**Hand-over note: driverless pallet stacker**

I visited a specialist maker of warehouse trucks that sells through dealers. Their customers can't fill the night shift and want a battery-powered driverless pallet stacker that moves pallets between floor and rack. They expect to sell 300 a year.

**The job.** It lifts 2000 kg, centred 600 mm from the fork heels, to a fork height of 2500 mm. Pallets are EPAL 800 x 1200 (EN 13698-1), entered from the 800 mm end: 600 mm between the outer blocks, a 145 mm middle block, 100 mm under the boards, open to the floor. It travels at 1 m/s, reaches full height laden within 30 s and stops within 10 mm of its target.

**Room.** At most 1950 mm long, 1000 mm wide and 2300 mm high when lowered, for doors; 3500 mm raised, for sprinklers. Turning radius 1400 mm. Own mass 1400 kg at most, because some sites have suspended floors.

**Duty.** Dry indoor floors with hollows of 5 mm. Twelve pallets an hour, each 60 m out laden and 60 m back empty, for 6 hours between charges. It must use the dealers' present charging dock, whose two shoes touch the truck's right side 343 and 423 mm above the floor.

**Safety.** ISO 3691-4. Laden and at full speed, it must stand within 0.6 m of the brake closing.

**Service.** Dealers work on site with hand tools. They must reach the battery, fuses and pump quickly, and change floor wheels there.

**Money.** Works cost of about €23,000 a truck. The maker is a steel fabricator with a small assembly crew. It can't machine a whole welded chassis, and has €20,000 for tooling.

## Design

**Where two tonnes can stand**

The mass limit settles the layout first. Take a counterbalanced truck with its front axle 200 mm behind the heels and its own centre of mass 1 m behind that. It needs 2000 x 0.8 / 1.0 = 1600 kg just to balance, which is over 1400 kg, and it would be too long. The pallet is open to the floor between its blocks, so I run two legs under the forks and carry the load on rollers there. The roller pairs pivot 640 mm from the heels and the load sits at 600, so it stands inside the wheelbase of 1054 mm.

The pallet then sets the widths. The forks are 570 over both, which leaves 15 a side in the 600 opening and 5 when the truck stops 10 off. Lowered, their tops are at 90, 10 under the boards. Each fork is an upside-down trough: a 10 mm top on two 25 mm bars. The leg, 108 x 55, lies between the bars with 7 a side.

The rollers take 2000 x 1014/1054 = 1924 kg of the load and, by my estimate, 250 kg of the truck. That is about 545 kg on each of four, against a rating of 700. One leg carries 10.7 kN at its pivot, 690 from its root: 10 700 x 690 / (108 x 55²/6) = 136 MPa. In the two 8.5 mm cheeks beside the roller slot it is 10 700 x 124 / (17 x 55²/6) = 155 MPa. S355 of this thickness yields at 335, so both hold under a steady load. Fatigue at the slot's corners, where the stop bars are welded in, is still to be worked out. At the heel each fork sees 9810 N x 600 mm on a section 70 deep, about 112 MPa.

Each pair of 85 mm rollers rocks on a pin by 7 degrees, so both stay loaded over joints. With the forks raised, the truck jacked up and the pin punched out, the pair drops from the leg. Its axles are pressed in, so a dealer swaps the whole pair on site. His hands are then under forks that only oil would hold up, so the truck carries a steel prop: 300 mm of 80 x 80 x 4 square tube, held by one screw behind the carriage's back plate. He stands it on a leg near the heel, under the fork's top, and lowers the empty forks onto it. Their tops then stay at 385, and the fork's bars, 122 apart, keep the tube from slipping off sideways. The service instructions call for blocks 100 high under both legs, between heel and rollers, once the truck is jacked up. That leaves the 85 mm rollers 15 to drop out. Prop and blocks are still to be tried in a roller change.

**2500 mm of lift under a 2300 mm door**

A single mast fails. The carriage's upper rollers sit at 600 with the forks down, so they would need rails to 600 + 2410 = 3010 mm. I use two stages. Two cylinders push the inner mast up 1205 mm, and two leaf chains over its sheaves raise the carriage by twice that. Cylinders acting directly on the carriage would need a 2410 mm stroke, and their barrels alone would break the door limit.

The cylinders must lift the load and carriage twice over, plus the inner mast: (2 x 2180 + 160) x 9.81 = 44 kN, with my estimates for the steel. Two 45 mm bores give 50.9 kN at 160 bar. The barrel's 5 mm wall then sees 18 x 45/10 = 81 MPa at the 180 bar relief setting. Each chain carries 10.7 kN and breaks at 66.7, a factor of 6.2. The pump gives 10.5 l/min, so the rods rise at 55 mm/s and the forks at 110: 22 s to the top. A hose-burst valve sits in each cylinder's port.

The carriage hangs 797 mm behind its load, on rollers 445 apart: 19.6 x 797/445/2 = 17.6 kN a roller, against 60 kN static. Milled mast channels would be the obvious way to guide them closely, but the cost aim rules that out. I leave the channels' tracks as rolled, pick each roller from sizes 0.4 apart, and set the side play with plastic pads on set screws.

**One wheel that drives and steers**

Two driven wheels steered by their speed difference would turn about their own axle and drag the load rollers sideways. One wheel that drives and steers, on the centreline, lets the truck turn about a point between the rollers. It also needs one traction motor and gearbox instead of two, which helps the cost, though a small steering motor comes on top.

The motor gives 8 N m at 3000 rpm. Through 35:1 that is about 255 N m and 1.0 m/s at a 230 mm wheel, or 2.2 kN of pull. Rolling resistance at 2% of 3200 kg is 0.63 kN. For steering, 1.3 N m x 50 x 80/18, less losses, gives about 250 N m. Scrubbing a 73 mm tread on the spot takes about 0.7 x 8000 x 0.073/4 = 102 N m.

Two sprung castors steady the corners. They press with 1 kN each, which leaves the drive wheel (3200 - 4 x 545) x 9.81 - 2000 = 8.0 kN. The truck's own weights are estimates, so for braking I count on only 6.6. With a grip of 0.6 the 1600 J of a laden truck at 1 m/s are gone in 0.40 m. In a 5 mm hollow the castors take another 1 kN, and it is 0.48 m. The brake itself can hold 16 x 35/0.115 = 4.9 kN, so grip sets the distance.

**Accuracy without machining the chassis**

The chassis is welded from thermally cut plate and bent sheet, and can't go on a machine. The steering gears still need their centre distance. So the 25 mm deck that holds the steering bearing and the reducer is a piece of its own, with both their seats milled in one set-up, and is bolted in with ten screws. The mast is bolted down at its foot. Its side lugs are drilled and dowelled through the walls once it is upright, so lugs and walls need not match beforehand.

At 300 a year, brackets, ducts and hoods are laser-cut and bent, which needs no tools of their own. The front cover is 4 mm ABS, vacuum-formed; an injection mould of that size would take more than the whole tooling budget. Forming asks for sides that open by 2 degrees. Drive, pump, battery, wheels, controllers and sensors are bought, so dealers can get spares.

**Wires that have to move**

The traction motor turns with the wheel, up to 95 degrees each way. Its six cables stand in an arch 590 mm long, which twists them by 95/0.59 = 161 degrees a metre; I buy cable rated for 180. One 6.5 mm cable serves the carriage. It runs over a pulley beside a chain and is gripped by a sprung sleeve that takes up chain stretch.

The battery stores 25.6 x 210 = 5.4 kWh. An hour's duty is about 0.3 kWh of lifting, 0.23 of travel and 0.15 of electronics, so six hours take 4.1.

**Building and opening it**

Assembly runs from the floor up: chassis and deck, roller pairs, steer-drive unit from below and its motor from above, then outer mast, cylinders, inner mast, carriage and chains. Pump, electrical panel, battery and lidar post follow, and the cover and its skirt go on last. Eight screws take them off again and open the way to battery, fuses and pump.

**Against the brief**

- Load and height: 2000 kg at 600 mm, forks to 2500 mm: met by calculation for a steady load; fatigue to be worked out, proof load to be tested.
- Pallet: met, with 15 a side and 10 under the boards. The steel reaches only 45 mm under the far cross board, the price of a short truck.
- Speed 1.0 m/s and lift in 22 s: met by calculation.
- Stopping within 10 mm of the target: to be tested.
- Size: 1732 long, 896 wide, 2026 high, 3097 raised: met. Turning radius about 1270: met.
- Mass: about 1200 kg expected; to be weighed.
- Twelve pallets an hour for six hours: 4.1 of 5.4 kWh by calculation; to be tested.
- Dock: heights met, with contact bars centred at 343 and 423. The bars lie 51 further in than the scanner pod below them, so the dealers must still tell us the shoes' reach, and the dock's voltage and current.
- Braking in 0.6 m: 0.48 m in a 5 mm hollow by calculation, with the castors shimmed to suit the drive wheel; to be tested.
- ISO 3691-4: to be tested. Three scanners, a contact edge, two stop buttons and a two-channel safety controller are there for it. The load rollers stand only 398 apart, so stability with the load raised must be calculated before the tilt test. With forks leading or above 500 mm the truck may only creep at 0.3 m/s.
- Service: battery, pump and the two main fuses met, behind eight screws. The steering fuse also sits behind the cable rail, which must be cut back if a dealer can't reach past it. Changing the floor wheels needs a jack and blocks, and the load rollers change as pairs, under propped forks. The 230 mm drive wheel comes out downward, so the bumper, 44 above the floor, must rise by 186 to let it roll out; safe blocking for that is not yet settled. All to be tested with a dealer's tools.
- Cost: not costed; the parts list must be priced against the €23,000 before release. The single drive wheel, unmilled channels, bent sheet and bought units serve it.
- Tooling: not costed; the forming tools need quotes against the €20,000. The formed covers serve it.

Some weak spots stay open. The legs clear the floor by only 20 mm. Steering has no brake, so once its torque is cut only friction holds the wheel's angle. If a calculation can't show that this keeps an emergency stop on course, the servo needs a brake. The castors are shimmed by hand, and a shim must come out for each 2 mm of drive-wheel wear. Three forgotten shims would take another 1.2 kN off that wheel, and in a 5 mm hollow the truck would then need 1600/(0.6 x 4400) = 0.61 m to stop. So the navigation computer has to compare the way that the lidar measures with the drive wheel's turns: 2 mm of wear shortens a 60 m run by 60 x 2/115 = 1.0 m. It must then keep the truck parked until a dealer has taken out a shim and entered that on the screen. With this one shim due, the truck still stops in 1600/(0.6 x 5200) = 0.51 m. The check isn't in the model yet; it has to be written, then tried with a worn drive wheel. Many thin plates need their cut edges brushed by hand.

design.py (build123d, millimetres) builds the pieces and their assembly, and ends with product, the parts list, where each made piece names the folder of its shop programs. Part 1 of 6:

FILE: design.py
"""Driverless pallet stacker: 2000 kg at 600 mm, two-stage mast, forks to 2500 mm.

x runs across, y along the forks (the body is at -y), z up.
Flat pieces are sketched in the two product coordinates of their plane, and laid there by flat(), facing() or beside().
"""
import math
from functools import cache
from itertools import cycle

from build123d import *


def sin(angle):
    return math.sin(math.radians(angle))


def cos(angle):
    return math.cos(math.radians(angle))


def tan(angle):
    return math.tan(math.radians(angle))


def polar(radius, angles, centre=(0, 0)):
    return [(centre[0] + radius * cos(a), centre[1] + radius * sin(a)) for a in angles]


def mirrored(points):
    """The points, then their images across x = 0 in reverse order."""
    return [*points, *[(-x, *rest) for x, *rest in reversed(points)]]


def corners(width, height, centre=(0, 0)):
    return [(centre[0] + sx * width / 2, centre[1] + sy * height / 2) for sx in SIDES for sy in SIDES]


# ---------------------------------------------------------------- standards
CLEAR = {3: 3.4, 4: 4.5, 5: 5.5, 6: 6.6, 8: 9, 10: 11, 12: 13.5, 16: 17.5}  # ISO 273 medium
PITCH = {3: 0.5, 4: 0.7, 5: 0.8, 6: 1, 8: 1.25, 10: 1.5, 12: 1.75, 16: 2}
CAP_HEAD = {3: (5.5, 2.5), 4: (7, 3), 5: (8.5, 4), 6: (10, 5), 8: (13, 6), 10: (16, 8), 12: (18, 10), 16: (24, 14)}  # ISO 4762: head, key
BUTTON_HEAD = {3: (5.7, 2), 4: (7.6, 2.5), 5: (9.5, 3), 6: (10.5, 4), 8: (14, 5), 10: (17.5, 6)}  # ISO 7380: head, key
LIMITER = {6: (6.3, 8), 8: (8.3, 10)}  # steel sleeves that take a screw's load through plastic: inside, outside
LIMITER_HOLE = {6: 9.5, 8: 11}  # the covers float on them, and may grow with the heat
BLOCK_HOLE, COVER_WASHER = 8.2, (6.4, 12, 1.6)
GROMMET_LIP = 2
P_CLIP_WALL, P_CLIP_TAB, P_CLIP_REACH = 2.3, 1.8, {13: 14, 25: 21}  # band with its lining; both legs; from the bundle to the M5 screw
SIDES = (1, -1)  # right, left

# ---------------------------------------------------------------- chassis
HALF_WIDTH, WALL_T = 365, 12
INSIDE = HALF_WIDTH - WALL_T
WALL_FRONT, WALL_REAR, BODY_TOP = -332, -175, 1196
SILL_Z, LEDGE_Z, WALL_TOE = 45, 162, -425  # the low part of the side wall
WALL_STEP = ((WALL_TOE, 192), (WALL_FRONT, 228))  # its slanted seam with the skirt
WALL_SLOT, WALL_HOLES, WALL_HOLE_D = (-326, 142, 12, 56), [(-305, z) for z in (790, 968)], 7  # slot: y, z, width, height
BULKHEAD_REAR, BULKHEAD_T = -245, 20
BULKHEAD_FRONT = BULKHEAD_REAR - BULKHEAD_T
BASE_Z, BASE_T, BASE_REAR = 20, 55, -30
BASE_TOP = BASE_Z + BASE_T
LEG_X, LEG_W, LEG_END = 199, 108, 810  # 570 over the forks: 15 a side in the 600 between an EPAL pallet's outer blocks (EN 13698-1)
LEG_ROOT, LEG_FLARE = INSIDE - LEG_X, 30  # the leg flares to this half width under the mast, so no weld ends at its peak moment (135 MPa)
LOAD_Y, LOAD_PITCH, LOAD_D, LOAD_W = 660, 110, 85, 70
LOAD_AXLES = (LOAD_Y - LOAD_PITCH / 2, LOAD_Y + LOAD_PITCH / 2)
LOAD_SLOT, LOAD_HUB_D, LOAD_SHIM, LOAD_PLAY = 91, 65, (20, 28, 0.5), 0.1
AXLE_D, LOAD_BEARING_D, LOAD_BEARING_W = 20, 47, 14  # 6204
AXLE_END_D = 17  # pressed into the rockers, it holds the bogie square when the rollers scrub in a turn
PIVOT_Z, PIVOT_D, PIVOT_BUSH = BASE_Z + BASE_T / 2, 15, (17, 9, 23, 1)  # each pair of rollers rocks here; bush: outside, length, flange and its thickness
ROCKER_X, ROCKER_T, ROCKER_END, ROCKER_TOP = LOAD_W / 2 + LOAD_SHIM[2] + LOAD_PLAY, 8, 16, 25
BOGIE_SWING, ROCKER_NOSE, ROCKER_CHIN = 7, (92, 114), -12  # a 13 mm step; then the noses of both rockers lie flat under a stop bar, with 5.5 kN (25 MPa)
BOGIE_SLOT, BOGIE_STOP_Y, BOGIE_STOP_T, BOGIE_STOP_FIT = (248, 6), 100, 12, 0.5  # slot: length, corner; with its pin punched out, the bogie drops from the leg
NOSE_Y, NOSE_T, NOSE_TOP = -526, 8, 170
NOSE_PATH = [(156, NOSE_Y), (INSIDE, -442), (INSIDE, -378)]
DECK_Z, DECK_T, DECK_BORE = 357, 25, 192
DECK_TOP, DECK_GAP, DECK_CORNER = DECK_Z + DECK_T, 2, 10  # the deck is machined on its own and bolted in; its corners clear the weld beads
SHELF_Z, SHELF_T, SHELF_X, GUSSET_T = 150, 25, 185, 20
RIB_X = SHELF_X + 12
RIB_SCREW_Y, RIB_TAP, DECK_SINK = (-300, -380, -460), 28, (17.5, 11)  # the ribs are welded in with a master plate screwed to them and to the bulkhead
RIB_SCREWS = mirrored([(RIB_X + GUSSET_T / 2, y) for y in RIB_SCREW_Y])
DECK_EDGE_SCREWS, DECK_EDGE_TAP = mirrored([(x, DECK_Z + DECK_T / 2) for x in (80, 120)]), 25
WIDE_HOLE, WIDE_WASHER = 12.5, (10.5, 20, 2)  # for M10 screws between two weldments
LID_T, CONSOLE_WALL_Z = 6, 1148
TAB_T, TAB_H, TAB_FRONT = 6, 30, 14  # the cover is screwed to these tabs
CORNER_DUCT, RISER, LEAD_RISER = (334, -288), (165, -290), (255, -288)  # cables from the pods, the bumper and the lower charging bar rise here
NOSE_CABLE_X, CABLE_HOLE = 100, 18  # an M12 plug passes
DECK_WAYS = [RISER, LEAD_RISER, *mirrored([CORNER_DUCT])]

# ---------------------------------------------------------------- covers and console
COVER_Y, COVER_REAR, COVER_T = -548, WALL_FRONT - 1, 4
FRONT_R, FRONT_ANGLE, BLEND, CORNER_R = 780, 23.4, 6, 70  # the plan of all covers
DRAFT = 2  # the cover's sides open toward the mast, to leave the forming tool
COVER_Z = (270, 1110, 1128)  # bottom, top, top of the side ears
EAR_X, EAR_R = 335, 11
SHOULDER_Z, SHOULDER, BROW_Z = 1048, 27, 1066
BROW_CORNER, BROW_FACET = (228, -487, 1091), (0.54, -0.5, 0.6)  # a point of the brow's slanted end, and the way it looks
SCOOP_HALF, SCOOP_Z, SCOOP_R, SCOOP_DEPTH, SCOOP_EDGE_R = (252, 268), 467, 88, 20, 7  # half widths at the bottom and the top
SCOOP_RAMP = ((-3, -2.3), (17, 13), (68, SCOOP_DEPTH + 1.5))  # inset, depth
SCOOP_BLEND = 60
COVER_SCREW_Y, COVER_SCREW_Z = -358, (286, 650, 1084)
GRIP_Y, GRIP_Z, GRIP_SIZE = -358, 931, (22, 182)
HATCH_Z, HATCH_SIZE = 507, (26, 44)
TRIM_T, TRIM_GAP = 3, 0.3  # rim and skirt lie on the cover
SKIRT_Z, SKIRT_TOP = 165, (312, 374)  # top edge at the front and at the sides
RIM_TOP, RIM_RISE = 1113, 14.5  # the top edge climbs at this angle toward the mast
RIM_STEP = ((228, 1094), (258, 1076))  # the lower edge drops here
RIM_END_Z = 1120
RIM_SCREW_ANGLE, RIM_SCREW_Z = 20, 1094
RIM_TAPE_AT, RIM_TAPE = (-368, 1120), (34, 12)  # bonds the rim's ends to the cover
CONSOLE_T, CONSOLE_EDGE_R, CONSOLE_SWELL = 3.4, 3.3, 0.15  # the formed sheet comes out a little thicker on its free side
CONSOLE_RINGS = ((0, 0), (14, 0.8), (20, 7), (33, 55))  # height, inset
CONSOLE_H = CONSOLE_RINGS[-1][0]
CONSOLE_Y = COVER_Y + SHOULDER - TRIM_T - TRIM_GAP
CONSOLE_L = (COVER_REAR - CONSOLE_Y) / math.cos(math.radians(RIM_RISE))
CONSOLE = Pos(0, CONSOLE_Y, RIM_TOP + 0.1) * Rot(RIM_RISE, 0, 0)  # the deck's own frame
POCKET_HALF, POCKET_REAR, POCKET_H, POCKET_SLOPE = 147, 140, 16, 45
STOP_AT, STOP_LEAN, STOP_WAY = (303, 156, 24), 15, -25  # seat of the stop button; it leans out and forward
SWITCH_AT = ((184, 108), (216, 122), (243, 146))
CONSOLE_SCREW_AT, CLIP_SCREW_Z = (150, 180), 1133
CLIP_W, CLIP_T, CLIP_FACE, CLIP_Z = 24, 15, -1.2, (1080, 1138)
SCREEN_FOOT, SCREEN_TILT = (-469, 1154), 7
SCREEN_SIZE, SCREEN_GLASS, SCREEN_REAR = (284, 192, 26), (220, 136), (276, 162, 36)
VESA, VESA_Z = 75, 118  # VESA 75 holes in the terminal's back
SCREEN_BRACKET_W, SCREEN_BRACKET_T, SCREEN_BRACKET_END = 120, 4, -292
SCREEN_BRACKET_SCREWS = [(side * 40, -306) for side in SIDES]
AERIAL_Y, AERIAL_SIZE, AERIAL_SCREW_X, AERIAL_SEAT = -272, (220, 34, 16), 90, 6

# ---------------------------------------------------------------- bumper, pods and charging contacts
BUMPER_PATH = [(170, -585, 20), (377, -503, 45), (377, -330)]
BUMPER_T, BUMPER_Z, BUMPER_TOP_T = 3, (44, 104), 4
BUMPER_TOP = BUMPER_Z[1] + BUMPER_TOP_T
BUMPER_SLOT, BUMPER_NOTCH, BUMPER_SIDE_SLOT = (288, 4, 73), (32, 20), (-420, -340)  # length, height, z; width, height; from, to
EDGE_T, EDGE_H = 9, 26  # the rubber contact edge
BUMPER_SCREW_Y, BUMPER_SCREW_Z, BUMPER_EAR = -408, 124, (30, 30, 4)
BUMPER_LUG_X, BUMPER_LUG_Z, BUMPER_LUG = 132, 88, (32, 32, 8)
SCANNER_BODY, SCANNER_HEAD, SCANNER_EARS = (50, 46), (46, 38), 68  # side and height; diameter and height; screw spacing
FRONT_SCANNER_Y, HOOD_W, HOOD_TOP, HOOD_LIP = -555, 82, 163, -582
HOOD_T, HOOD_FLANGE, HOOD_SCREWS = 3, 150, corners(122, 18, (0, 140))
POD_PATH = [(HALF_WIDTH, -318), (391, -318), (448, -190), (448, -80), (HALF_WIDTH, -80)]
POD_T, POD_Z, POD_WINDOW = 4, (44, 112), (-110, 95, 28, 22)  # window: y, z, length, height; it keeps 8 from the bend
POD_SCANNER, POD_HOOD, POD_POST_W = (407, -135), (441, -203, 158), 28
POD_CABLE = (CORNER_DUCT[1], 98)  # y, z
CONTACT_AT, CONTACT_SIZE, CONTACT_T = (-300, 383), (172, 130), (10, 18, 4)  # base, insulator, bar
CONTACT_BAR_W, CONTACT_BAR_PITCH, CONTACT_SCREW_PITCH = 25, 80, 69
CONTACT_BAR_Z = [CONTACT_AT[1] + side * CONTACT_BAR_PITCH / 2 for side in SIDES]
CONTACT_SCREWS = corners(2 * CONTACT_SCREW_PITCH, 39, CONTACT_AT)
CONTACT_BAR_SCREW_Y = [CONTACT_AT[0] + k * CONTACT_SCREW_PITCH for k in (-1, 0, 1)]
CONTACT_CABLES, CONTACT_CABLE_HOLE = [(-280, z) for z in CONTACT_BAR_Z], 14

# ---------------------------------------------------------------- steer-drive unit
STEER_Y, STEER_RANGE = -394, 95  # gearbox, gear and wheel swing 4 or more clear of bulkhead and nose
WHEEL_D, WHEEL_W, WHEEL_HUB_D, WHEEL_PILOT, WHEEL_WEB = 230, 75, 190, 40, (-22, -4)
WHEEL_SCREWS = polar(40, range(-90, 270, 72))
RING_BORE, RING_D, RING_H, RING_PITCH, RING_ROLLER = 115, 240, 28, 178, 7.9  # bolted crossed roller bearing
RING_SEAT, RING_FIT, PILOT_FIT = 3, 0.15, 0.04  # the ring's recess and the reducer's bore are milled in one set-up: they fix the gears' centres within 0.1
RING_TOP = DECK_Z + RING_SEAT
RING_Z, RING_SINK = RING_TOP - RING_H, 8.6
OUTER_RING_HOLES, INNER_RING_HOLES = polar(108.5, range(0, 360, 30)), polar(69.5, range(0, 360, 30))
MODULE, GEAR_TEETH, PINION_TEETH, BACKLASH = 3, 80, 18, 0.15
PINION_X = MODULE * (GEAR_TEETH + PINION_TEETH) / 2
GEAR_W, GEAR_HUB_D, GEAR_HUB_H, SPIGOT_H, GEAR_SINK = 25, 165, 4, 6, 12
GEAR_Z = RING_Z - GEAR_HUB_H - GEAR_W
PINION_W, PINION_BORE, KEY_W, KEYWAY_DEPTH = 28, 20, 6, 2.8  # DIN 6885
PINION_Z = GEAR_Z - 2
REDUCER_FLANGE, REDUCER_NECK, REDUCER_RATIO, CARRIER_TOP = (76, 10), 50, 50, 40
SERVO_Z, SERVO_TOP, SERVO_BORE, SERVO_ROOM = (92, 188), 216, 54, (104, 176)  # 60 mm frame
SERVO_STACK, SERVO_WINDING, SERVO_ROTOR_D, SERVO_AIR_GAP = (113, 167), 7, 28, 0.5
SERVO_BEARING, SERVO_BEARING_Z = (12, 28, 8), (96, 176)  # 6001
REDUCER_SCREWS = corners(60, 60)
GEARBOX_FLANGE, GEARBOX_NECK, GEARBOX_RATIO, LAY_X, LAY_RATIO = (214, 15), 76, 35, 66, 9.1
GEARBOX_SCREWS = polar(95, range(70, 300, 55))
ADAPTER_D, ADAPTER_H, ADAPTER_BORE, ADAPTER_SINK = 166, 45, 60, 17
MOTOR_Z = RING_TOP + ADAPTER_H
MOTOR_FLANGE, MOTOR_PILOT, MOTOR_SCREWS = (130, 12), 110, polar(72.5, range(45, 360, 90))  # 130 servo flange
MOTOR_D, MOTOR_L, MOTOR_SHAFT, BRAKE_D, BRAKE_H = 124, 215, (22, 55), 128, 57
FINGER_Z, FINGER_D, FINGER_L, FINGER_IN = DECK_TOP + 9, 16, 45, 22
STEER_STOP_AT, STEER_STOP_SIZE = (100, 34), (15, 20, 20)  # the finger meets these blocks at 99 degrees

# ---------------------------------------------------------------- castors
CASTOR_X, CASTOR_Y, CASTOR_D, CASTOR_TRAIL = 269, -350, 90, 25
CASTOR_PLATE, CASTOR_SCREWS = (130, 100, 8), corners(105, 75)
CASTOR_SHIM_T, CASTOR_SHIMS = 2, 3  # as many go in as bring the castor just to the floor; one comes out for each 2 of wear on the drive wheel
CASTOR_TOP = SHELF_Z - CASTOR_SHIMS * CASTOR_SHIM_T
CASTOR_TRAVEL = 12  # the laden drive wheel keeps 6.6 kN, and 5.2 kN in a 7 mm hollow; at its stop the castor props the corner, 220 beside the raised load
CASTOR_TUBE, CASTOR_WAY, CASTOR_FOOT_Z, CASTOR_HEAD = (50, 60), 64, (104, 110), (166, 180)  # tube: inside, outside; its hole in shims and shelf; the plunger's foot and head
CASTOR_SPRING = (31, 45, 70)  # inside, outside, fitted length; 80 free, 100 N/mm

# ---------------------------------------------------------------- mast
PAYLOAD, LOAD_CENTRE = 2000, 600
STROKE = 1205  # the forks go twice as far: from 90 to 2500
RAIL_Y, RAIL_DEPTH, RAIL_W, RAIL_WALL = -103, 136, 53, 18
RAIL_FRONT = RAIL_Y - RAIL_DEPTH / 2
OUTER_X, INNER_X = 315, 258  # the backs of the channels
NEST = OUTER_X - INNER_X
FOOT_T, FOOT_GAP, FOOT_RELIEF, FOOT_CORNER = 25, 2, 8, 16  # the foot clears fillet welds of 8 along bulkhead and walls; the butt seams under it are dressed flush
FOOT_TOP = BASE_TOP + FOOT_T
TOOLING_D, FOOT_TOOLING, HEEL_TOOLING = 7, corners(340, 130, (0, -135)), mirrored([(240, 200), (65, 110)])  # these holes hold the plates while they are bevelled
LEG_TOOLING, FORK_TOOLING = mirrored([(100, -135)]), mirrored([(40, 0)])  # under the mast foot and in the heel bar: they hold leg and fork top while their edges are broken
FOOT_SCREW_X, FOOT_SCREW_Y = 137, (-212, -60)  # from the middle of each leg
FOOT_SCREWS = mirrored([(LEG_X + side * FOOT_SCREW_X, y) for side in SIDES for y in FOOT_SCREW_Y])
OUTER_TOP, INNER_Z = 1828, (FOOT_TOP + 8, 1888)
LUG_Y, LUG_Z, LUG_H, LUG_SCREW_Y = (-240, -130), 771, 75, -217
LUG_W = 35  # a shim, picked to suit, fills the gap to the side wall
LUG_SHIM_T = INSIDE - OUTER_X - LUG_W
LUG_SCREW_Z = (LUG_Z - 18, LUG_Z + 18)
# With the mast set upright on its foot, the blank lugs are drilled and tapped through the walls' holes, and each wall's pilot is opened and reamed in line with its lug
LUG_DOWEL, LUG_DOWEL_HOLE, LUG_PILOT = (12, 40), 11.98, 6  # it takes 10 kN of shear
TIE_Z, TIE_T, TIE_REAR, BRACKET_X = 1608, 40, -255, 286
TIE_TOP = TIE_Z + TIE_T
TIE_FRONT = [(118, -352, 30), (175, -311, 30), (BRACKET_X, -311)]
TIE_CABLE = (0, -325, 22)
BRACKET_T, BRACKET_KNEE, BRACKET_FLARE, BRACKET_Z = 10, -232, 17, (1597, 1826)
BRACKET_FRONT = [(-358, BRACKET_Z[1], 14), (-358, 1748, 14), (-320, 1737, 8), (-313, BRACKET_Z[0], 8)]
BRACKET_EYE, BRACKET_WINDOW = (-272, 1784, 30), (-243, -196, 1658, 1698)
TOP_TIE_Z, TOP_TIE_T, TOP_TIE_REAR = 1836, 40, -204
TOP_TIE_FRONT = [(120, -285, 30), (205, -300, 15), (258, -252, 20), (335, -245, 25), (335, -100, 5)]
LOWER_TIE = (115, 185, 15)  # from, to, thickness; the chain anchors end 67 above it
GUIDE_D, GUIDE_BORE, GUIDE_W, GUIDE_RACE = 99.6, 40, 28, 64  # each roller is picked from sizes 0.4 apart, for 0.2 to 0.6 of play in its channel
MAST_GUIDE_Z, CARRIAGE_GUIDE_Z = (155, 290, 600), (155, 600)  # 18 kN a roller at rated load: 750 MPa on the track
STUB_SPIGOT, STUB_COLLAR, STUB_L, STUB_FIT = (25, 8), (55, 5), 37.5, 0.1
PAD_D, PAD_DEPTH, PAD_DISC_T, SIDE_PLAY = 24, 15, 3, 0.5
PAD_POCKET = PAD_DEPTH + 1  # where a welded frame comes out wide, the pad is set back into this room
PAD_SCREW, KEY_HOLE = (12, 25), 9  # a set screw behind each pad sets the play in place, takes up wear and pushes the pad out
OVER_TRAVEL, MAST_STOP_SIZE, MAST_STOP_SCREW_Y = 10, (55, 80, 22), 22  # the carriage's cheeks meet these blocks
CIRCLIP = {16: (15.2, 1, 2.2), 30: (28.6, 1.5, 3.5), 40: (37.5, 1.75, 4.4)}  # DIN 471: groove, thickness, width
CIRCLIP_LUGS = {16: (3.7, 3.4, 3.3, 1.7), 30: (5, 4, 4.2, 2), 40: (6, 5, 5.6, 2.5)}  # height, width, gap, plier hole

CYLINDER_X, CYLINDER_Y, BARREL_D, CYLINDER_BORE, ROD_D = 250, -212, 55, 45, 35
BARREL_TOP, COLLAR_D, COLLAR_Z, GLAND_THREAD = 1640, 64, (1628, 1680), (52, 1.5)
GLAND_NOSE, GLAND_FLANGE = 1630, 10
PISTON_H, PISTON_SINK, BASE_SPIGOT, BASE_PILOT = 45, 14, 12, (22, 12)
PISTON_Z = GLAND_NOSE - STROKE - PISTON_H
BARREL_Z = PISTON_Z - BASE_SPIGOT
PORT_Z, PORT_THREAD, OIL_WAY, PORT_TURN = 314, (13.16, 1.337), 9, 16  # G 1/4, turned toward the bulkhead
PORT_FLAT, PORT_SEAL = (63, 3, 327), (13.7, 16.2, 20.6, 2)  # length, depth, z; bonded seal: lip, ring inside and outside, thickness
BLEED_Z, BREATHER_Z = 346, 1657  # air is let out under the piston; the dry rod side breathes through a filter
ROD_SOCKET, O_RING, O_RING_SEAT = 4, (20, 2.5), 1.9  # the ring is squeezed by 24% and shuts the screw's hole
SEAL_H, SEAL_GROOVE = 7, 8
GUIDE_STRIP_T, ROD_GUIDE_Z, WEAR_RING_Z = 1.5, (1661, 1676), (28, 38)  # rod and piston run on these strips, clear of the iron
WIPER_GROOVE, WIPER_LIP = (43, 5), (38, 2)  # diameter and width of the groove, and of the rim over it
BALL_WASHER, BALL_SEAT, BALL_R, BALL_H = (17, 30, 5.3), (19, 44, 7), 22, 10.5  # DIN 6319 C and G: the top tie rocks on the rod's end
ROD_BUSH, ROD_WASHER, ROD_END_PLAY = (12.2, 16, 24, 36), (13, 37, 3), 0.5  # sleeve inside and outside, rubber outside and length
CLAMP_RING, CLAMP_TAB, CLAMP_DROP = (64.6, 75, 18), (54, 72, 9), 16  # a closed ring: bore, outside, height; tab: width, reach, thickness; it holds 1.2 kN every way, and the strut asks 0.45
CLAMP_STEPS, CLAMP_SCREWS = (-41, -35), [(side * 16, -58) for side in SIDES]  # the ring hangs behind the tie, under the breather
CLAMP_HOLE, CLAMP_WASHER = 11, (8.4, 16, 1.6)  # the clamp is set to where the cylinder stands

CHAIN_X, SHEAVE_Y, SHEAVE_Z, CHAIN_R = 158, -229, 1770, 52
CHAIN_PITCH, CHAIN_W, CHAIN_H = 15.875, 22, 14.6  # leaf chain BL544 (ISO 4347 LH1044)
SHEAVE_PIN_D, SHEAVE_RACE, SHEAVE_BORE, SHEAVE_W, SHEAVE_LIP, SHEAVE_D = 30, 40, 55, 34, 2, 112  # bearing SL04 5006; a slack chain can't pass between flange and top tie
SHEAVE_BRACKET_X, SHEAVE_BRACKET_T, SHEAVE_BRACKET_FRONT, SHEAVE_BRACKET_Z = 178, 30, -283, 1698
PULLEY_D, PULLEY_W, PULLEY_GROOVE, PULLEY_SCREWS = 126, 20, 9, polar(36, (90, 210, 330))  # the top tie, 3 above it, keeps the carriage cable in
TRAIL_D, TRAIL_X = 6.5, -(CHAIN_X - SHEAVE_W / 2 - PULLEY_W / 2)  # high-flex cable, rated for bends of 7.5 diameters
TAKE_UP, TAKE_UP_STEM, TAKE_UP_HEAD, TAKE_UP_BORE = (-5, 40), 16, (26, 16), 11  # travel: the chains' stretch and 2% of wear
SPRING_WIRE, SPRING_D, SPRING_COILS, SPRING_L, SPRING_FREE = 1.8, 22, 13, 75, 100
ANCHOR_L, ANCHOR_BLOCK, FIXED_PIN_Z = 187, 20, 1708
ANCHOR_PIN, ANCHOR_PIN_Z = (4, 30, 0.8, 0.75, 0.48), 6 - ANCHOR_L  # ISO 8752: diameter, length, wall, taper, slot; it keeps the nuts on
NUT_H, WASHER_T = 14.8, 3  # M16

DUCT_T, DUCT_FRONT, DUCT_REAR, DUCT_TAIL = 2, RAIL_FRONT - 2, -90, -58
DUCT_Z, DUCT_SEAM, DUCT_LIP, DUCT_NOTCH = (168, 1826), 965, 270, (340, 1570)
DUCT_FRONT_SCREWS, DUCT_SCREW_Y = [(278, z) for z in (1217, 1382, 1547)], -70
DUCT_SCREW_Z = ((DUCT_Z[0] + 60, DUCT_SEAM - 61), (1100, 1700))
LAMP_Y, LAMP_Z, LAMP_SIZE, LAMP_SCREW_PITCH = -128, 1508, (50, 360, 10), 300

POST_X, POST_T, POST_Y, POST_Z = 64, 8, (-442, -352), (1650, 1884)
STAY_T, STAY_Y, STAY_TOP, POST_TAIL = 10, (-350, -305), 1845, -320
POST_SCREWS = [(-334, z) for z in (1686, 1758, 1830)]
POST_HOLES, POST_HOLE_D = [(y, 1805 + side * rise) for y, rise in ((-434, 33), (-422, 21)) for side in SIDES], 4.5
POST_STUD_D, POST_STUD_Y, POST_STUD_Z = 8, (-405, -343), (1749, 1853)
SILL_T, SPOT_Y, SPOT_Z, SPOT_SIZE = 6, -458, 1688, (84, 54, 62)
SPOT_PIVOT_Y, SPOT_TILT, SPOT_PIN = -447, 35, (4, 16)  # the lamp tilts in its stirrup, and is clamped 23 degrees down for a spot 4 m ahead; stop pin: diameter, radius
SPOT_FINS, SPOT_FIN = 8, (8, 3.5, 22)  # pitch, gap, depth
STIRRUP_X, STIRRUP_T, STIRRUP_Y, STIRRUP_NUT = 44, 3, (-394, -370), (11, 6)
SPOT_SCREWS = [(side * 18, sum(STIRRUP_Y) / 2) for side in SIDES]
LIDAR_Y, GUARD_PLATE, GUARD_TOP, GUARD_POST_D = -399, (148, 130, 4), 2026, 9
GUARD_Z = POST_Z[1] + POST_T
LIDAR_Z = GUARD_Z + GUARD_PLATE[2]
GUARD_POSTS, LIDAR_SCREWS = corners(130, 111), corners(60, 60)

# ---------------------------------------------------------------- carriage and forks
HEEL_Y, HEEL_T, HEEL_TOP, CARRIAGE_HALF = 20, 40, 228, 345
HEEL_FRONT = HEEL_Y - HEEL_T
BACK_T, BACK_TOP, BACK_R = 10, 520, 90
CHEEK_T, CHEEK_FRONT, CHEEK_Z = 25, -150, (106, 651)
CHEEK_X = INNER_X - NEST - CHEEK_T
BRIDGE_Z, BRIDGE_T, BRIDGE_FRONT, BRIDGE_EAR = 335, 25, -200, 190
PROP_SIZE, PROP_Y = (300, 80, 4), -60  # length, side and wall of a tube that rides on the chain bridge; in a roller change it stands on a leg and holds the empty forks up
FORK_W, FORK_Z, FORK_TOP, FORK_T, FORK_BAR = 172, 30, 90, 10, 25  # the bars pass the leg with 7 a side
FORK_ROOT_Z, FORK_ROOT_Y = 20, 220  # 70 deep up to here: 113 MPa at rated load, and no set at three times that
SHANK_TOP, SHANK_FIT = 150, 0.5  # each bar is one piece with its shank, which stands in a slot of the heel bar
HEEL_BEVEL = 15  # both faces of the heel bar are bevelled round shanks and tongue, welded full and capped with a fillet: the seams average 55 MPa at rated load
FORK_WELD_GAP = 8  # the fork top's shoulders stand off the shanks by this root gap; they are welded full, with the bars as backing, and capped
FORK_NOSE, FORK_TAPER = (1040, 1120), 14  # an EPAL pallet's far board begins at 1075
FORK_WINDOW, FORK_SLOT = (100, 180, 36), (52, 172, 12, 60)
TIP_SIZE, TIP_BODY, TIP_SEAT, TIP_SCREW_X = (134, 68, 50), (86, 54, 38), 1070, 30  # the sensor lies in the nose, under the fork's top
GUARD_Y, GUARD_SECTION, GUARD_SCREW_Z, GUARD_RAMP = (HEEL_Y + 35, 1030), (10, 32), 51, 60
GUARD_SCREW_Y = [79 + 168 * k for k in range(6)]
FORK_CABLE_Y, FORK_CABLE_Z, FORK_CABLE_HOLE = 1000, GUARD_SCREW_Z + 9.5, 13
CAMERA_Z, CAMERA_SIZE, CAMERA_SCREW_X = 165, (90, 32, 30), 60
PALLET_SWITCH_Z, PALLET_SWITCH_L = 115, 36  # it sees the boards of an EPAL pallet on the floor (100 to 144) and on the forks (90 to 134)
JUNCTION_AT, JUNCTION_SIZE = (-60, 207), (70, 30, 24)

# ---------------------------------------------------------------- power and electrics
PUMP_X, PUMP_Y, PUMP_Z, PUMP_FOOT_T = 270, -348, 765, 8
PUMP_SCREWS = corners(124, 40, (PUMP_X, PUMP_Z))
HOSE_D, HOSE_R, NIPPLE, HOSE_END_L, ELBOW_REACH, ELBOW_L = 13, 75, (14, 1.5), 32, 22, 57  # DN6 to EN 857, with its least bend radius; M14 x 1.5 swivel ends
PUMP_PORT = (-64, -47.5)
TEE_AT = (PUMP_X + PUMP_PORT[0] - ELBOW_REACH, 628)
HOSE_X, HOSE_TOP, HOSE_BOW = 178, 700, ((92, 536), 403)  # the tee is turned 45 degrees, so that the short hose bows and has 20 of slack
HOSE_CLIPS = [(0, HOSE_TOP, 90), (-HOSE_X, 470, 0)]  # x, z, way to the screw; they hold the long hose 29 clear of the chain bridge
HOSE_CLIP_SCREWS = [polar(P_CLIP_REACH[HOSE_D], [way], (x, z))[0] for x, z, way in HOSE_CLIPS]
BATTERY_X, BATTERY_SIZE, BATTERY_R = -218, (236, 210, 485), 45  # two tiers of four cells 174 x 54 x 207, with the board in front of them
BATTERY_PLINTH, BATTERY_SKID, BATTERY_FOOT_T, BATTERY_EAR_T = (20, 30), (150, 170, 6), 6, 4  # plinth: set back, height; the skid stands 4 out of its pocket
BATTERY_FRONT, BATTERY_TOP = BULKHEAD_FRONT - BATTERY_SIZE[1], DECK_TOP + BATTERY_SIZE[2]
BATTERY_SCREWS, BATTERY_EAR = [(x, BATTERY_FRONT - 13) for x in (-200, -140)], (BATTERY_X + BATTERY_SIZE[0] / 2 + 13, 660)
BATTERY_PLUGS, PLUG_H = {"drives": (-186, -415, 50, 36), "pump": (-296, -415, 46, 36), "data": (-218, -380, 20, 16), "charge": (-128, -310, 30, 30)}, 16  # x, y, width, depth
ENCODER_Z, ENCODER_SCREW_X, WIRE_Y = 150, 42, -194
PANEL_T, PANEL_STANDOFF, PANEL_OVER = 4, 15, 1141  # cables cross its top edge at this height
PANEL_OUTLINE = [(-335, 1145, 8), (-310, 1145, 6), (-310, 1128, 4), (160, 1128, 4), (160, 1145, 6), (185, 1145, 8), (185, 706, 8), (-78, 706, 8), (-78, 885, 8), (-335, 885, 8)]
PANEL_FRONT = BULKHEAD_FRONT - PANEL_STANDOFF - PANEL_T
PANEL_SCREWS = [(-323, 1134), (-325, 897), (173, 1134), (176, 887), (-66, 718), (150, 718)]
MODULES = {  # x, z, width, height, depth; numbers of fins and studs; one keyed socket for each cable
    "Traction controller": (30, 805, 150, 116, 58, 9, 5, ("bus in", "torque off", "encoder", "bus out")),
    "Steering drive": (148, 805, 70, 116, 45, 4, 2, ("bus in", "bus out", "torque off", "servo")),
    "Pump fuse": (-298, 944, 36, 76, 34, 0, 2, ()),
    "Pump contactor": (-246, 944, 52, 76, 62, 0, 2, ("coil",)),
    "Main fuse": (-194, 944, 36, 76, 34, 0, 2, ("tap",)),
    "Main contactor": (-142, 944, 52, 76, 62, 0, 2, ("coil",)),
    "DC converter": (-58, 944, 100, 62, 36, 6, 0, ("plus", "minus", "fan", "computer", "board", "on", "safety", "switch")),
    "Network switch": (42, 944, 84, 62, 32, 0, 0, ("supply", "computer", "lidar", "aerial", "safety")),
    "Sounder": (112, 944, 40, 40, 36, 0, 0, ("supply",)),
    "Steering fuse": (154, 944, 30, 62, 30, 0, 2, ()),
    "Navigation computer": (-250, 1067, 160, 90, 56, 11, 0, ("supply", "network", "screen", "bus out", "bus in")),
    "Safety controller": (93, 1067, 180, 90, 60, 0, 0, (
        "carriage", "left scanner", "left stop", "supply", "network", "main contactor", "pump contactor", "brake in", "valve in", "pump in", "height", "reset", "motor encoder", "brake",
        "traction off", "front scanner", "contact edge", "steering off", "steering encoder", "valve", "pump", "right stop", "right scanner")),
}
MODULE_EAR, MODULE_EAR_T, MODULE_FIN, SOCKET_SIZE, SOCKET_PITCH = 7, 3, 14, (10, 12, 6), (14, 16)
LOOM_STANDOFF, LOOM_SCREWS = 120, [(-270, 1002), (150, 1002), (121, 888)]  # the cable rail stands in front of the units
LOOM_OUTLINE = [(-300, 1070, 8), (185, 1070, 8), (185, 858, 8), (110, 858, 8), (110, 992, 8), (-300, 992, 8)]
TIE_SLOTS, TIE_SLOT = [(x, z) for x in range(-235, 160, 45) for z in (1000, 1062)], (10, 5)
LOOM_Z, LOOM_PITCH, LOOM_LANES = 1012, 6, 5
BUNDLE_D, BUNDLE_Y = 25, PANEL_FRONT - LOOM_STANDOFF
RAIL_CLIP, MOTOR_CLIP = (153, 870), (-7, 772)  # x, z: the motor's six cables are gripped on the cable rail, and on the motor beside the steering axis
ARCH_Y, ARCH_TOP = -460, 1075  # between the clips they stand in an arch 590 long, and twist by 160 degrees a metre at full lock
TERMINAL_BOX = (60, (-88, -50), (135, 190))  # width, y, z on the motor
CABLE_BRACKET_W, CABLE_BRACKET_T, CABLE_BRACKET_SCREW_Z = 42, 4, (MOTOR_Z + 150, MOTOR_Z + 178)
CABLE_BRACKET_PATH = [(TERMINAL_BOX[1][0], MOTOR_Z + 140), (TERMINAL_BOX[1][0], 700), (-35, 752), (-35, MOTOR_CLIP[1] + 12)]
BOARD_AT, BOARD_SIZE, BOARD_STANDOFF = (-83, 1067), (160, 110, 1.6), 8
BOARD_HOLES = corners(BOARD_SIZE[0] - 10, BOARD_SIZE[1] - 10)
BOARD_OUTPUTS = ("brake", "valve", "pump", "left lamp", "right lamp", "spot", "sounder")
BOARD_INPUTS = ("supply", "bus", "left switches", "right switches", "height", "pressure")
BOARD_PLUGS = {**{name: (19 * (k - 3), -44) for k, name in enumerate(BOARD_OUTPUTS)}, **{name: (22 * (k - 2.5), 44) for k, name in enumerate(BOARD_INPUTS)}}
BULKHEAD_WAYS = [(320, 1165), (-320, 1165), (-40, 450)]  # to the right duct, the left duct and the height encoder
WAY_D = 26
FAN_AT, FAN_SIDE, FAN_T, FAN_BORE, FAN_HUB, FAN_GUARD_T = (40, 560), 120, 25, 116, 42, 1.6
FAN_HOLES = corners(105, 105)
FAN_SCREWS = [(FAN_AT[0] + x, FAN_AT[1] + z) for x, z in FAN_HOLES]
VENT_X, VENT_Z, VENT_SIZE = (-160, 0, 160), 1160, (130, 20)  # the fan draws air in here, and up through the gap round the drive deck
TANK_Z, TEE_STEM, TEE_NIPPLE, WIRE_END_L = (-333, -35), 31, 11, 12


# ================================================================ drawing aids
def outline(points, plane=Plane.XY):
    """A polygon; a third number rounds that corner."""
    with BuildSketch() as shape:
        with BuildLine():
            Polyline(*[p[:2] for p in points], close=True)
        make_face()
        for x, y, radius in (p for p in points if len(p) == 3 and p[2]):
            fillet(shape.vertices().sort_by_distance((x, y, 0))[0], radius)
    face = shape.face()
    return plane * (face if face.normal_at().Z > 0 else -face)


def folded(path, thickness, radius):
    """Section of a bent strip: one face follows the path, the metal lies to its left. radius: inside the bends, unless a point gives its own."""
    points = [Vector(p[:2]) for p in path]
    ways = [(b - a).normalized() for a, b in zip(points, points[1:])]
    near, far = [], []
    for given, point, before, after in zip(path, points, [ways[0], *ways], [*ways, ways[-1]]):
        across = point + Vector(-(before + after).Y, (before + after).X) * (thickness / (1 + before.dot(after)))
        turn, r = before.cross(after).Z, given[2] if len(given) == 3 else radius
        radii = (0, 0) if abs(turn) < 1e-6 else (r + thickness, r) if turn > 0 else (r, r + thickness)
        near.append((point.X, point.Y, radii[0]))
        far.append((across.X, across.Y, radii[1]))
    return outline(near + far[::-1])


def pierce(diameter, points):
    """Round holes in the open sketch."""
    with Locations(*points):
        Circle(diameter / 2, mode=Mode.SUBTRACT)


def block(x0, x1, y0, y1, z0, z1, mode=Mode.ADD):
    with Locations(((x0 + x1) / 2, (y0 + y1) / 2, (z0 + z1) / 2)):
        Box(abs(x1 - x0), abs(y1 - y0), abs(z1 - z0), mode=mode)


def drum(diameter, z0, z1, points=((0, 0),), mode=Mode.ADD):
    with Locations(*[(x, y, (z0 + z1) / 2) for x, y in points]):
        Cylinder(diameter / 2, abs(z1 - z0), mode=mode)


def bore(diameter, z0, z1, points=((0, 0),)):
    drum(diameter, z0, z1, points, Mode.SUBTRACT)


def drill(diameter, depth, places):
    """Holes that enter at each place and run against its z."""
    with Locations(*places):
        Cylinder(diameter / 2, depth, align=(Align.CENTER, Align.CENTER, Align.MAX), mode=Mode.SUBTRACT)


def turned(profile, mode=Mode.ADD):
    """Revolves (diameter, z) points about z."""
    revolve(outline([(d / 2, *rest) for d, *rest in profile], Plane.XZ), Axis.Z, mode=mode)


X, Y, Z = Vector(1, 0, 0), Vector(0, 1, 0), Vector(0, 0, 1)


def at(x, y, z, way=Z):
    """A place whose z points that way."""
    return Location(Plane((x, y, z), x_dir=Y if abs(way.X) > 0.999 else X - way * way.X, z_dir=way))


def flat(z):
    """For a piece sketched in (x, y): its underside lies at z."""
    return Pos(0, 0, z)


def facing(y):
    """For a piece sketched in (x, z): its rear face lies at y."""
    return Location(Plane.XZ.offset(-y))


def beside(x, thickness):
    """For a piece sketched in (y, z): the right and the left copy, with their inner faces at +x and -x."""
    return [Location(Plane.YZ.offset(x)), Location(Plane.YZ.offset(-x - thickness))]


def pair(x, y=0, z=0):
    return [Pos(side * x, y, z) for side in SIDES]


def handed(x, z):
    """For a piece that lies flat and is turned over for the left side; z is its underside and its top."""
    return [Pos(x, 0, z[0]), Pos(-x, 0, z[1]) * Rot(0, 180, 0)]


def outward(x, y, z):
    """A place on the right and one on the left, each looking away from the middle."""
    return [at(side * x, y, z, side * X) for side in SIDES]


def inward(x, y, z):
    return [at(side * x, y, z, -side * X) for side in SIDES]


def slab(shape, thickness, *drilled):
    """A flat piece from its outline and (diameter, points) for each size of hole."""
    with BuildPart() as piece:
        with BuildSketch():
            add(shape)
            for diameter, points in drilled:
                pierce(diameter, points)
        extrude(amount=thickness)
    return piece.part


def rectangle(x0, x1, y0, y1, radius=0):
    return outline([(x0, y0, radius), (x1, y0, radius), (x1, y1, radius), (x0, y1, radius)])


@cache
def sleeve(inside, outside, length, edge=0.3):
    """A plain ring on z = 0 with broken edges."""
    with BuildPart() as ring:
        turned(sleeve_profile(inside, outside, length, edge))
    return ring.part


def sleeve_profile(inside, outside, length, edge=0.3):
    return [(inside + 2 * edge, 0), (outside - 2 * edge, 0), (outside, edge), (outside, length - edge), (outside - 2 * edge, length), (inside + 2 * edge, length), (inside, length - edge), (inside, edge)]


def countersink(size, places, depth):
    """For ISO 10642 heads."""
    with Locations(*places):
        CounterSinkHole(CLEAR[size] / 2, 1.12 * size, depth, 90)


def led_in(diameter, depth, places):
    """Holes as by drill(), each with a 0.6 lead-in."""
    with Locations(*places):
        CounterSinkHole(diameter / 2, diameter / 2 + 0.6, depth, 90)


def other_hand(piece):
    with BuildPart() as image:
        add(mirror(piece, Plane.YZ, mode=Mode.PRIVATE))
    return image.part


# ================================================================ standard parts
def hexagon(across_flats, z0, z1, mode=Mode.ADD):
    with BuildSketch(Plane.XY.offset(z0)) as shape:
        RegularPolygon(across_flats / 2, 6, major_radius=False)
    extrude(shape.sketch, z1 - z0, mode=mode)


@cache
def cap_screw(size, length):
    head, key = CAP_HEAD[size]
    with BuildPart() as screw:
        turned([(0, -length), (size, -length), (size, 0), (head, 0), (head, 0.9 * size), (head - 0.2 * size, size), (0, size)])
        hexagon(key, 0.45 * size, size, Mode.SUBTRACT)
    return screw.part


@cache
def button_screw(size, length):
    head, key = BUTTON_HEAD[size]
    with BuildPart() as screw:
        turned([(0, -length), (size, -length), (size, 0), (head, 0), (head, 0.1 * size), (0.8 * head, 0.35 * size), (1.25 * key, 0.55 * size), (0, 0.55 * size)])
        hexagon(key, 0.2 * size, size, Mode.SUBTRACT)
    return screw.part


@cache
def sunk_screw(size, length):
    with BuildPart() as screw:
        turned([(0, -length), (size, -length), (size, -0.62 * size), (2.24 * size, 0), (0, 0)])
        hexagon(BUTTON_HEAD[size][1], -0.45 * size, 0, Mode.SUBTRACT)
    return screw.part


@cache
def grommet(hole, grip):
    """Lines a cable hole from z = 0 to z = grip."""
    inside, outside = hole - 2, hole + 2 * GROMMET_LIP
    with BuildPart() as ring:
        turned([(inside, -GROMMET_LIP), (outside, -GROMMET_LIP, 1), (outside, 0), (hole, 0), (hole, grip), (outside, grip), (outside, grip + GROMMET_LIP, 1), (inside, grip + GROMMET_LIP)])
    return ring.part


def make_cable_gland():
    with BuildPart() as gland:
        drum(16, -8, 6)
        hexagon(19, 0, 4)
        turned([(0, 6), (20, 6), (20, 25, 4), (0, 25)])
        bore(TRAIL_D, -8, 25)
    return gland.part


@cache
def set_screw(size, length, key):
    with BuildPart() as screw:
        turned([(0, -length), (size - 1.2, -length), (size, 0.6 - length), (size, 0), (0, 0)])
        hexagon(key, -0.8 * size, 0, Mode.SUBTRACT)
    return screw.part


@cache
def p_clip(bundle):
    """Rubber-lined clip on z = 0; the bundle runs along y, the screw lies at +x."""
    reach = P_CLIP_REACH[bundle]
    with BuildPart() as clip:
        extrude(rectangle(0, reach + 6, -6, 6, 2), P_CLIP_TAB)
        with Locations(at(0, 0, bundle / 2 + P_CLIP_WALL, Y)):
            Cylinder(bundle / 2 + P_CLIP_WALL, 14)
            Cylinder(bundle / 2, 14, mode=Mode.SUBTRACT)
        bore(5.3, 0, P_CLIP_TAB, [(reach, 0)])
    return clip.part


def dowel(diameter, length):
    with BuildPart() as pin:
        drum(diameter, 0, length)
        chamfer(pin.edges().filter_by(GeomType.CIRCLE), diameter / 10)
    return pin.part


@cache
def nut(size, across_flats, height):
    with BuildPart() as piece:
        hexagon(across_flats, 0, height)
        bore(size, 0, height)
    return piece.part


@cache
def standoff(size, across_flats, length, stud):
    """Hexagon standoff with a stud below and a tapped hole above."""
    with BuildPart() as piece:
        hexagon(across_flats, 0, length)
        drum(size, -stud, 0)
        bore(size, max(0.2 * length, length - 14), length)
    return piece.part


@cache
def circlip(shaft):
    (groove, thickness, width), (lug, wide, gap, hole) = CIRCLIP[shaft], CIRCLIP_LUGS[shaft]
    inner, across = groove / 2, (gap + wide) / 2
    with BuildPart() as clip:
        with BuildSketch() as shape:
            with Locations((0, 0.2 * width)):
                Circle(inner + 0.8 * width)
            with Locations(*mirrored([(across, -0.6 * inner)])):
                Rectangle(wide, inner + lug, align=(Align.CENTER, Align.MAX))
            Circle(inner + lug, mode=Mode.INTERSECT)
            Circle(inner, mode=Mode.SUBTRACT)
            Rectangle(gap, inner + 2 * lug, align=(Align.CENTER, Align.MAX), mode=Mode.SUBTRACT)
            fillet(shape.vertices(), 0.15 * width)
            pierce(hole, mirrored([(across, -math.sqrt((inner + lug - hole) ** 2 - across**2))]))
        extrude(amount=thickness)
    return clip.part


@cache
def inner_ring(inside, race, width):
    """Of a bearing; the rolling elements are drawn as a ridge."""
    with BuildPart() as ring:
        turned([(inside + 1, 0), (race, 0), (race, 0.3 * width), (race + 0.3 * width, width / 2), (race, 0.7 * width), (race, width), (inside + 1, width), (inside, width - 0.5), (inside, 0.5)])
    return ring.part


@cache
def outer_ring(race, outside, width, edge=0.5):
    race += 0.06
    with BuildPart() as ring:
        turned([(race, 0), (outside - 2 * edge, 0), (outside, edge), (outside, width - edge), (outside - 2 * edge, width), (race, width), (race, 0.7 * width), (race + 0.3 * width, width / 2), (race, 0.3 * width)])
    return ring.part

# ================================================================ covers and console
def plan(grow=0.0, back=0.0, rear=COVER_REAR):
    """The body's outline from above: a wide front arc, two corners and two drafted sides."""
    with BuildSketch() as shape:
        with BuildLine():
            front = CenterArc((0, COVER_Y + back + FRONT_R), FRONT_R + grow, -90 - FRONT_ANGLE, 2 * FRONT_ANGLE)
            blend = PolarLine(front @ 1, BLEND, FRONT_ANGLE)
            corner = JernArc(blend @ 1, blend % 1, CORNER_R + grow, 90 - DRAFT - FRONT_ANGLE)
            side = PolarLine(corner @ 1, (rear - (corner @ 1).Y) / cos(DRAFT), 90 - DRAFT)
            mirror([blend, corner, side], about=Plane.YZ)
            Line(side @ 1, (-(side @ 1).X, rear))
        make_face()
    return shape.face()


CORNER_CENTRE = ((FRONT_R - CORNER_R) * sin(FRONT_ANGLE) + BLEND * cos(FRONT_ANGLE), COVER_Y + FRONT_R - (FRONT_R - CORNER_R) * cos(FRONT_ANGLE) + BLEND * sin(FRONT_ANGLE))


def on_side(side, y, z, grow=0.0):
    """A place on the cover's drafted side, looking out."""
    x = CORNER_CENTRE[0] + CORNER_R / cos(DRAFT) + (y - CORNER_CENTRE[1]) * tan(DRAFT)
    way = Vector(side * cos(DRAFT), -sin(DRAFT), 0)
    return Location(Plane(Vector(side * x, y, z) + way * grow, x_dir=Z.cross(way), z_dir=way))


def on_neck(angle, z, grow=0.0):
    """A place on the front arc above the shoulder, looking out."""
    way = Vector(sin(angle), -cos(angle), 0)
    return Location(Plane(Vector(0, COVER_Y + SHOULDER + FRONT_R, z) + way * (FRONT_R + grow), x_dir=Z.cross(way), z_dir=way))


def scoop(wall):
    """What the U-shaped hollow takes out of the cover's front."""
    def ring(inset, y_of):
        low, high, r = SCOOP_HALF[0] - inset, SCOOP_HALF[1] - inset, SCOOP_R - inset
        bottom, top = SCOOP_Z + inset - wall / 3, COVER_Z[2] + 50
        sweep = 90 - math.degrees(math.atan2(high - low, top - bottom - r))
        corner = [(low - r + r * sin(sweep * k / 12), bottom + r - r * cos(sweep * k / 12)) for k in range(13)]
        (x0, z0), high = corner[-1], corner[-1][0] + (top - corner[-1][1]) / tan(sweep)
        runs = [corner, [(x0 + (high - x0) * k / 4, z0 + (top - z0) * k / 4) for k in range(5)]]
        runs += [[(high * k / 4, top) for k in range(4, -5, -1)], *[[(-x, z) for x, z in run[::-1]] for run in runs[::-1]], [((low - r) * k / 4, bottom) for k in range(-4, 5)]]
        return Wire([Edge.make_spline([Vector(x, y_of(x), z) for x, z in run]) for run in runs])

    def arc(depth):
        return lambda x: COVER_Y + depth + FRONT_R - math.sqrt((FRONT_R - wall) ** 2 - x * x)

    rings = [ring(SCOOP_RAMP[0][0], lambda x: COVER_Y - 30), *[ring(inset, arc(depth)) for inset, depth in SCOOP_RAMP], ring(SCOOP_RAMP[-1][0], lambda x: COVER_Y + 100)]
    with BuildPart() as hollow:
        add(Solid.make_loft(rings, ruled=True))
        extrude(plan(-wall, SCOOP_DEPTH), COVER_Z[2] + 80, dir=Z, mode=Mode.SUBTRACT)
        fillet(hollow.edges(Select.NEW).filter_by(lambda edge: edge.center().Z < COVER_Z[1]), SCOOP_BLEND + wall)
    return hollow.part


@cache
def cover_body(wall=0.0, past=0.0):
    """The cover as a solid, or with wall its inside, which runs past the open edges."""
    rear, sink = COVER_REAR + past, wall * tan(22.5)
    with BuildPart() as brow:
        loft([flat(z) * plan(-wall, back, rear) for z, back in ((BROW_Z - sink - SHOULDER, -SHOULDER), (BROW_Z - sink + SHOULDER + 4, SHOULDER + 4))], ruled=True)
        extrude(plan(-wall - 0.2, 0, CORNER_CENTRE[1] + 5), COVER_Z[2], dir=Z, mode=Mode.INTERSECT)
        for side in SIDES:
            split(bisect_by=Plane((side * BROW_CORNER[0], *BROW_CORNER[1:]), z_dir=(side * BROW_FACET[0], *BROW_FACET[1:])).offset(-wall), keep=Keep.BOTTOM)
    with BuildPart() as body:
        levels = ((COVER_Z[0] - past, 0), (SHOULDER_Z - sink, 0), (SHOULDER_Z - sink + SHOULDER, SHOULDER), (COVER_Z[2] + past, SHOULDER))
        loft([flat(z) * plan(-wall, back, rear) for z, back in levels], ruled=True)
        add(brow.part)
        add(scoop(wall), mode=Mode.SUBTRACT)
        fillet(body.edges(Select.NEW), SCOOP_EDGE_R - wall)
    return body.part


def cover_seats(grow=0.0):
    """Where the cover's side screws pass; the top pair lies above the shoulder."""
    return [Pos(0, back) * on_side(side, COVER_SCREW_Y - back, z, grow) for z, back in zip(COVER_SCREW_Z, (0, 0, SHOULDER)) for side in SIDES]


def neck_seats(z, grow=0.0):
    return [on_neck(side * RIM_SCREW_ANGLE, z, grow) for side in SIDES]


GRIPS = [on_side(side, GRIP_Y, GRIP_Z) for side in SIDES]
HATCH = on_side(1, GRIP_Y, HATCH_Z)
CUTOUT_R = 4


def make_front_cover():
    with BuildPart() as cover:
        add(cover_body())
        add(cover_body(COVER_T, 10), mode=Mode.SUBTRACT)
        extrude(outline(mirrored([(EAR_X, COVER_Z[1], EAR_R), (EAR_X, COVER_Z[2] + 10)]), Plane.XZ), -COVER_Y, mode=Mode.SUBTRACT)
        with BuildSketch(Plane.YZ):
            with Locations((GRIP_Y, GRIP_Z)):
                RectangleRounded(*GRIP_SIZE, CUTOUT_R)
        extrude(amount=HALF_WIDTH, both=True, mode=Mode.SUBTRACT)
        with BuildSketch(Plane.YZ):
            with Locations((GRIP_Y, HATCH_Z)):
                RectangleRounded(*HATCH_SIZE, CUTOUT_R)
        extrude(amount=HALF_WIDTH, mode=Mode.SUBTRACT)
        drill(LIMITER_HOLE[6], 12, cover_seats(2))
        drill(LIMITER_HOLE[8], 12, neck_seats(RIM_SCREW_Z, 2))
    return cover.part


def wrapped(core):
    """A strip with square edges that lies on the upright faces of the core."""
    walls = [f for f in core.faces() if abs(f.normal_at().Z) < 1e-4 and f.normal_at().Y < 0 and abs(f.normal_at().Y + 1) > 1e-9 or f.geom_type == GeomType.CYLINDER]
    return Solid.thicken(Shell(walls), TRIM_T)


def make_skirt():
    (toe_y, toe_z), (heel_y, heel_z) = WALL_STEP
    with BuildPart() as core:
        extrude(flat(SKIRT_Z) * plan(TRIM_GAP), SKIRT_TOP[1] - SKIRT_Z, dir=Z)
        with BuildSketch(Plane.YZ):
            with BuildLine():  # the top edge sweeps up toward the sides
                top = Spline((COVER_Y - 10, SKIRT_TOP[0] - 1), (CORNER_CENTRE[1] - 50, SKIRT_TOP[0] + 21), (COVER_REAR + 2, SKIRT_TOP[1]))
                Polyline(top @ 1, (COVER_REAR + 2, SKIRT_TOP[1] + 10), (COVER_Y - 10, SKIRT_TOP[1] + 10), top @ 0)
            make_face()
            add(outline([(toe_y - 2, SKIRT_Z), (toe_y - 2, toe_z + 2), (heel_y, heel_z + 3), (heel_y, SKIRT_Z)], Plane.XY))
        extrude(amount=HALF_WIDTH + 5, both=True, mode=Mode.SUBTRACT)
    with BuildPart() as skirt:
        add(wrapped(core.part))
        drill(CLEAR[6] + 0.4, 12, cover_seats(6)[:2])
    return skirt.part


def make_rim():
    (x0, z0), (x1, z1) = RIM_STEP
    top = RIM_TOP + (COVER_REAR - CONSOLE_Y) * tan(RIM_RISE)
    with BuildPart() as core:
        extrude(flat(z1) * plan(TRIM_GAP, SHOULDER), top - z1, dir=Z)
        split(bisect_by=Plane(CONSOLE).offset(-TRIM_T * sin(RIM_RISE) - 0.1), keep=Keep.BOTTOM)
        extrude(outline([(CORNER_CENTRE[1] - 25, z1), (COVER_REAR, RIM_END_Z), (COVER_REAR, z1)], Plane.YZ), HALF_WIDTH + 5, both=True, mode=Mode.SUBTRACT)
        extrude(outline(mirrored([(x1, z1), (x0, z0 + 1)]), Plane.XZ), -COVER_Y, both=True, mode=Mode.SUBTRACT)
    with BuildPart() as rim:
        add(wrapped(core.part))
        drill(LIMITER_HOLE[8], 12, neck_seats(RIM_SCREW_Z, 6))
    return rim.part


def make_rim_tape():
    with BuildPart() as tape:
        Box(*RIM_TAPE, TRIM_GAP, align=(Align.CENTER, Align.CENTER, Align.MIN))
    return tape.part


def stop_seat(side):
    """Seat of a stop button, in the console's frame."""
    x, y, z = STOP_AT
    return at(side * x, y, z, Vector(side * sin(STOP_LEAN) * cos(STOP_WAY), sin(STOP_LEAN) * sin(STOP_WAY), cos(STOP_LEAN)))
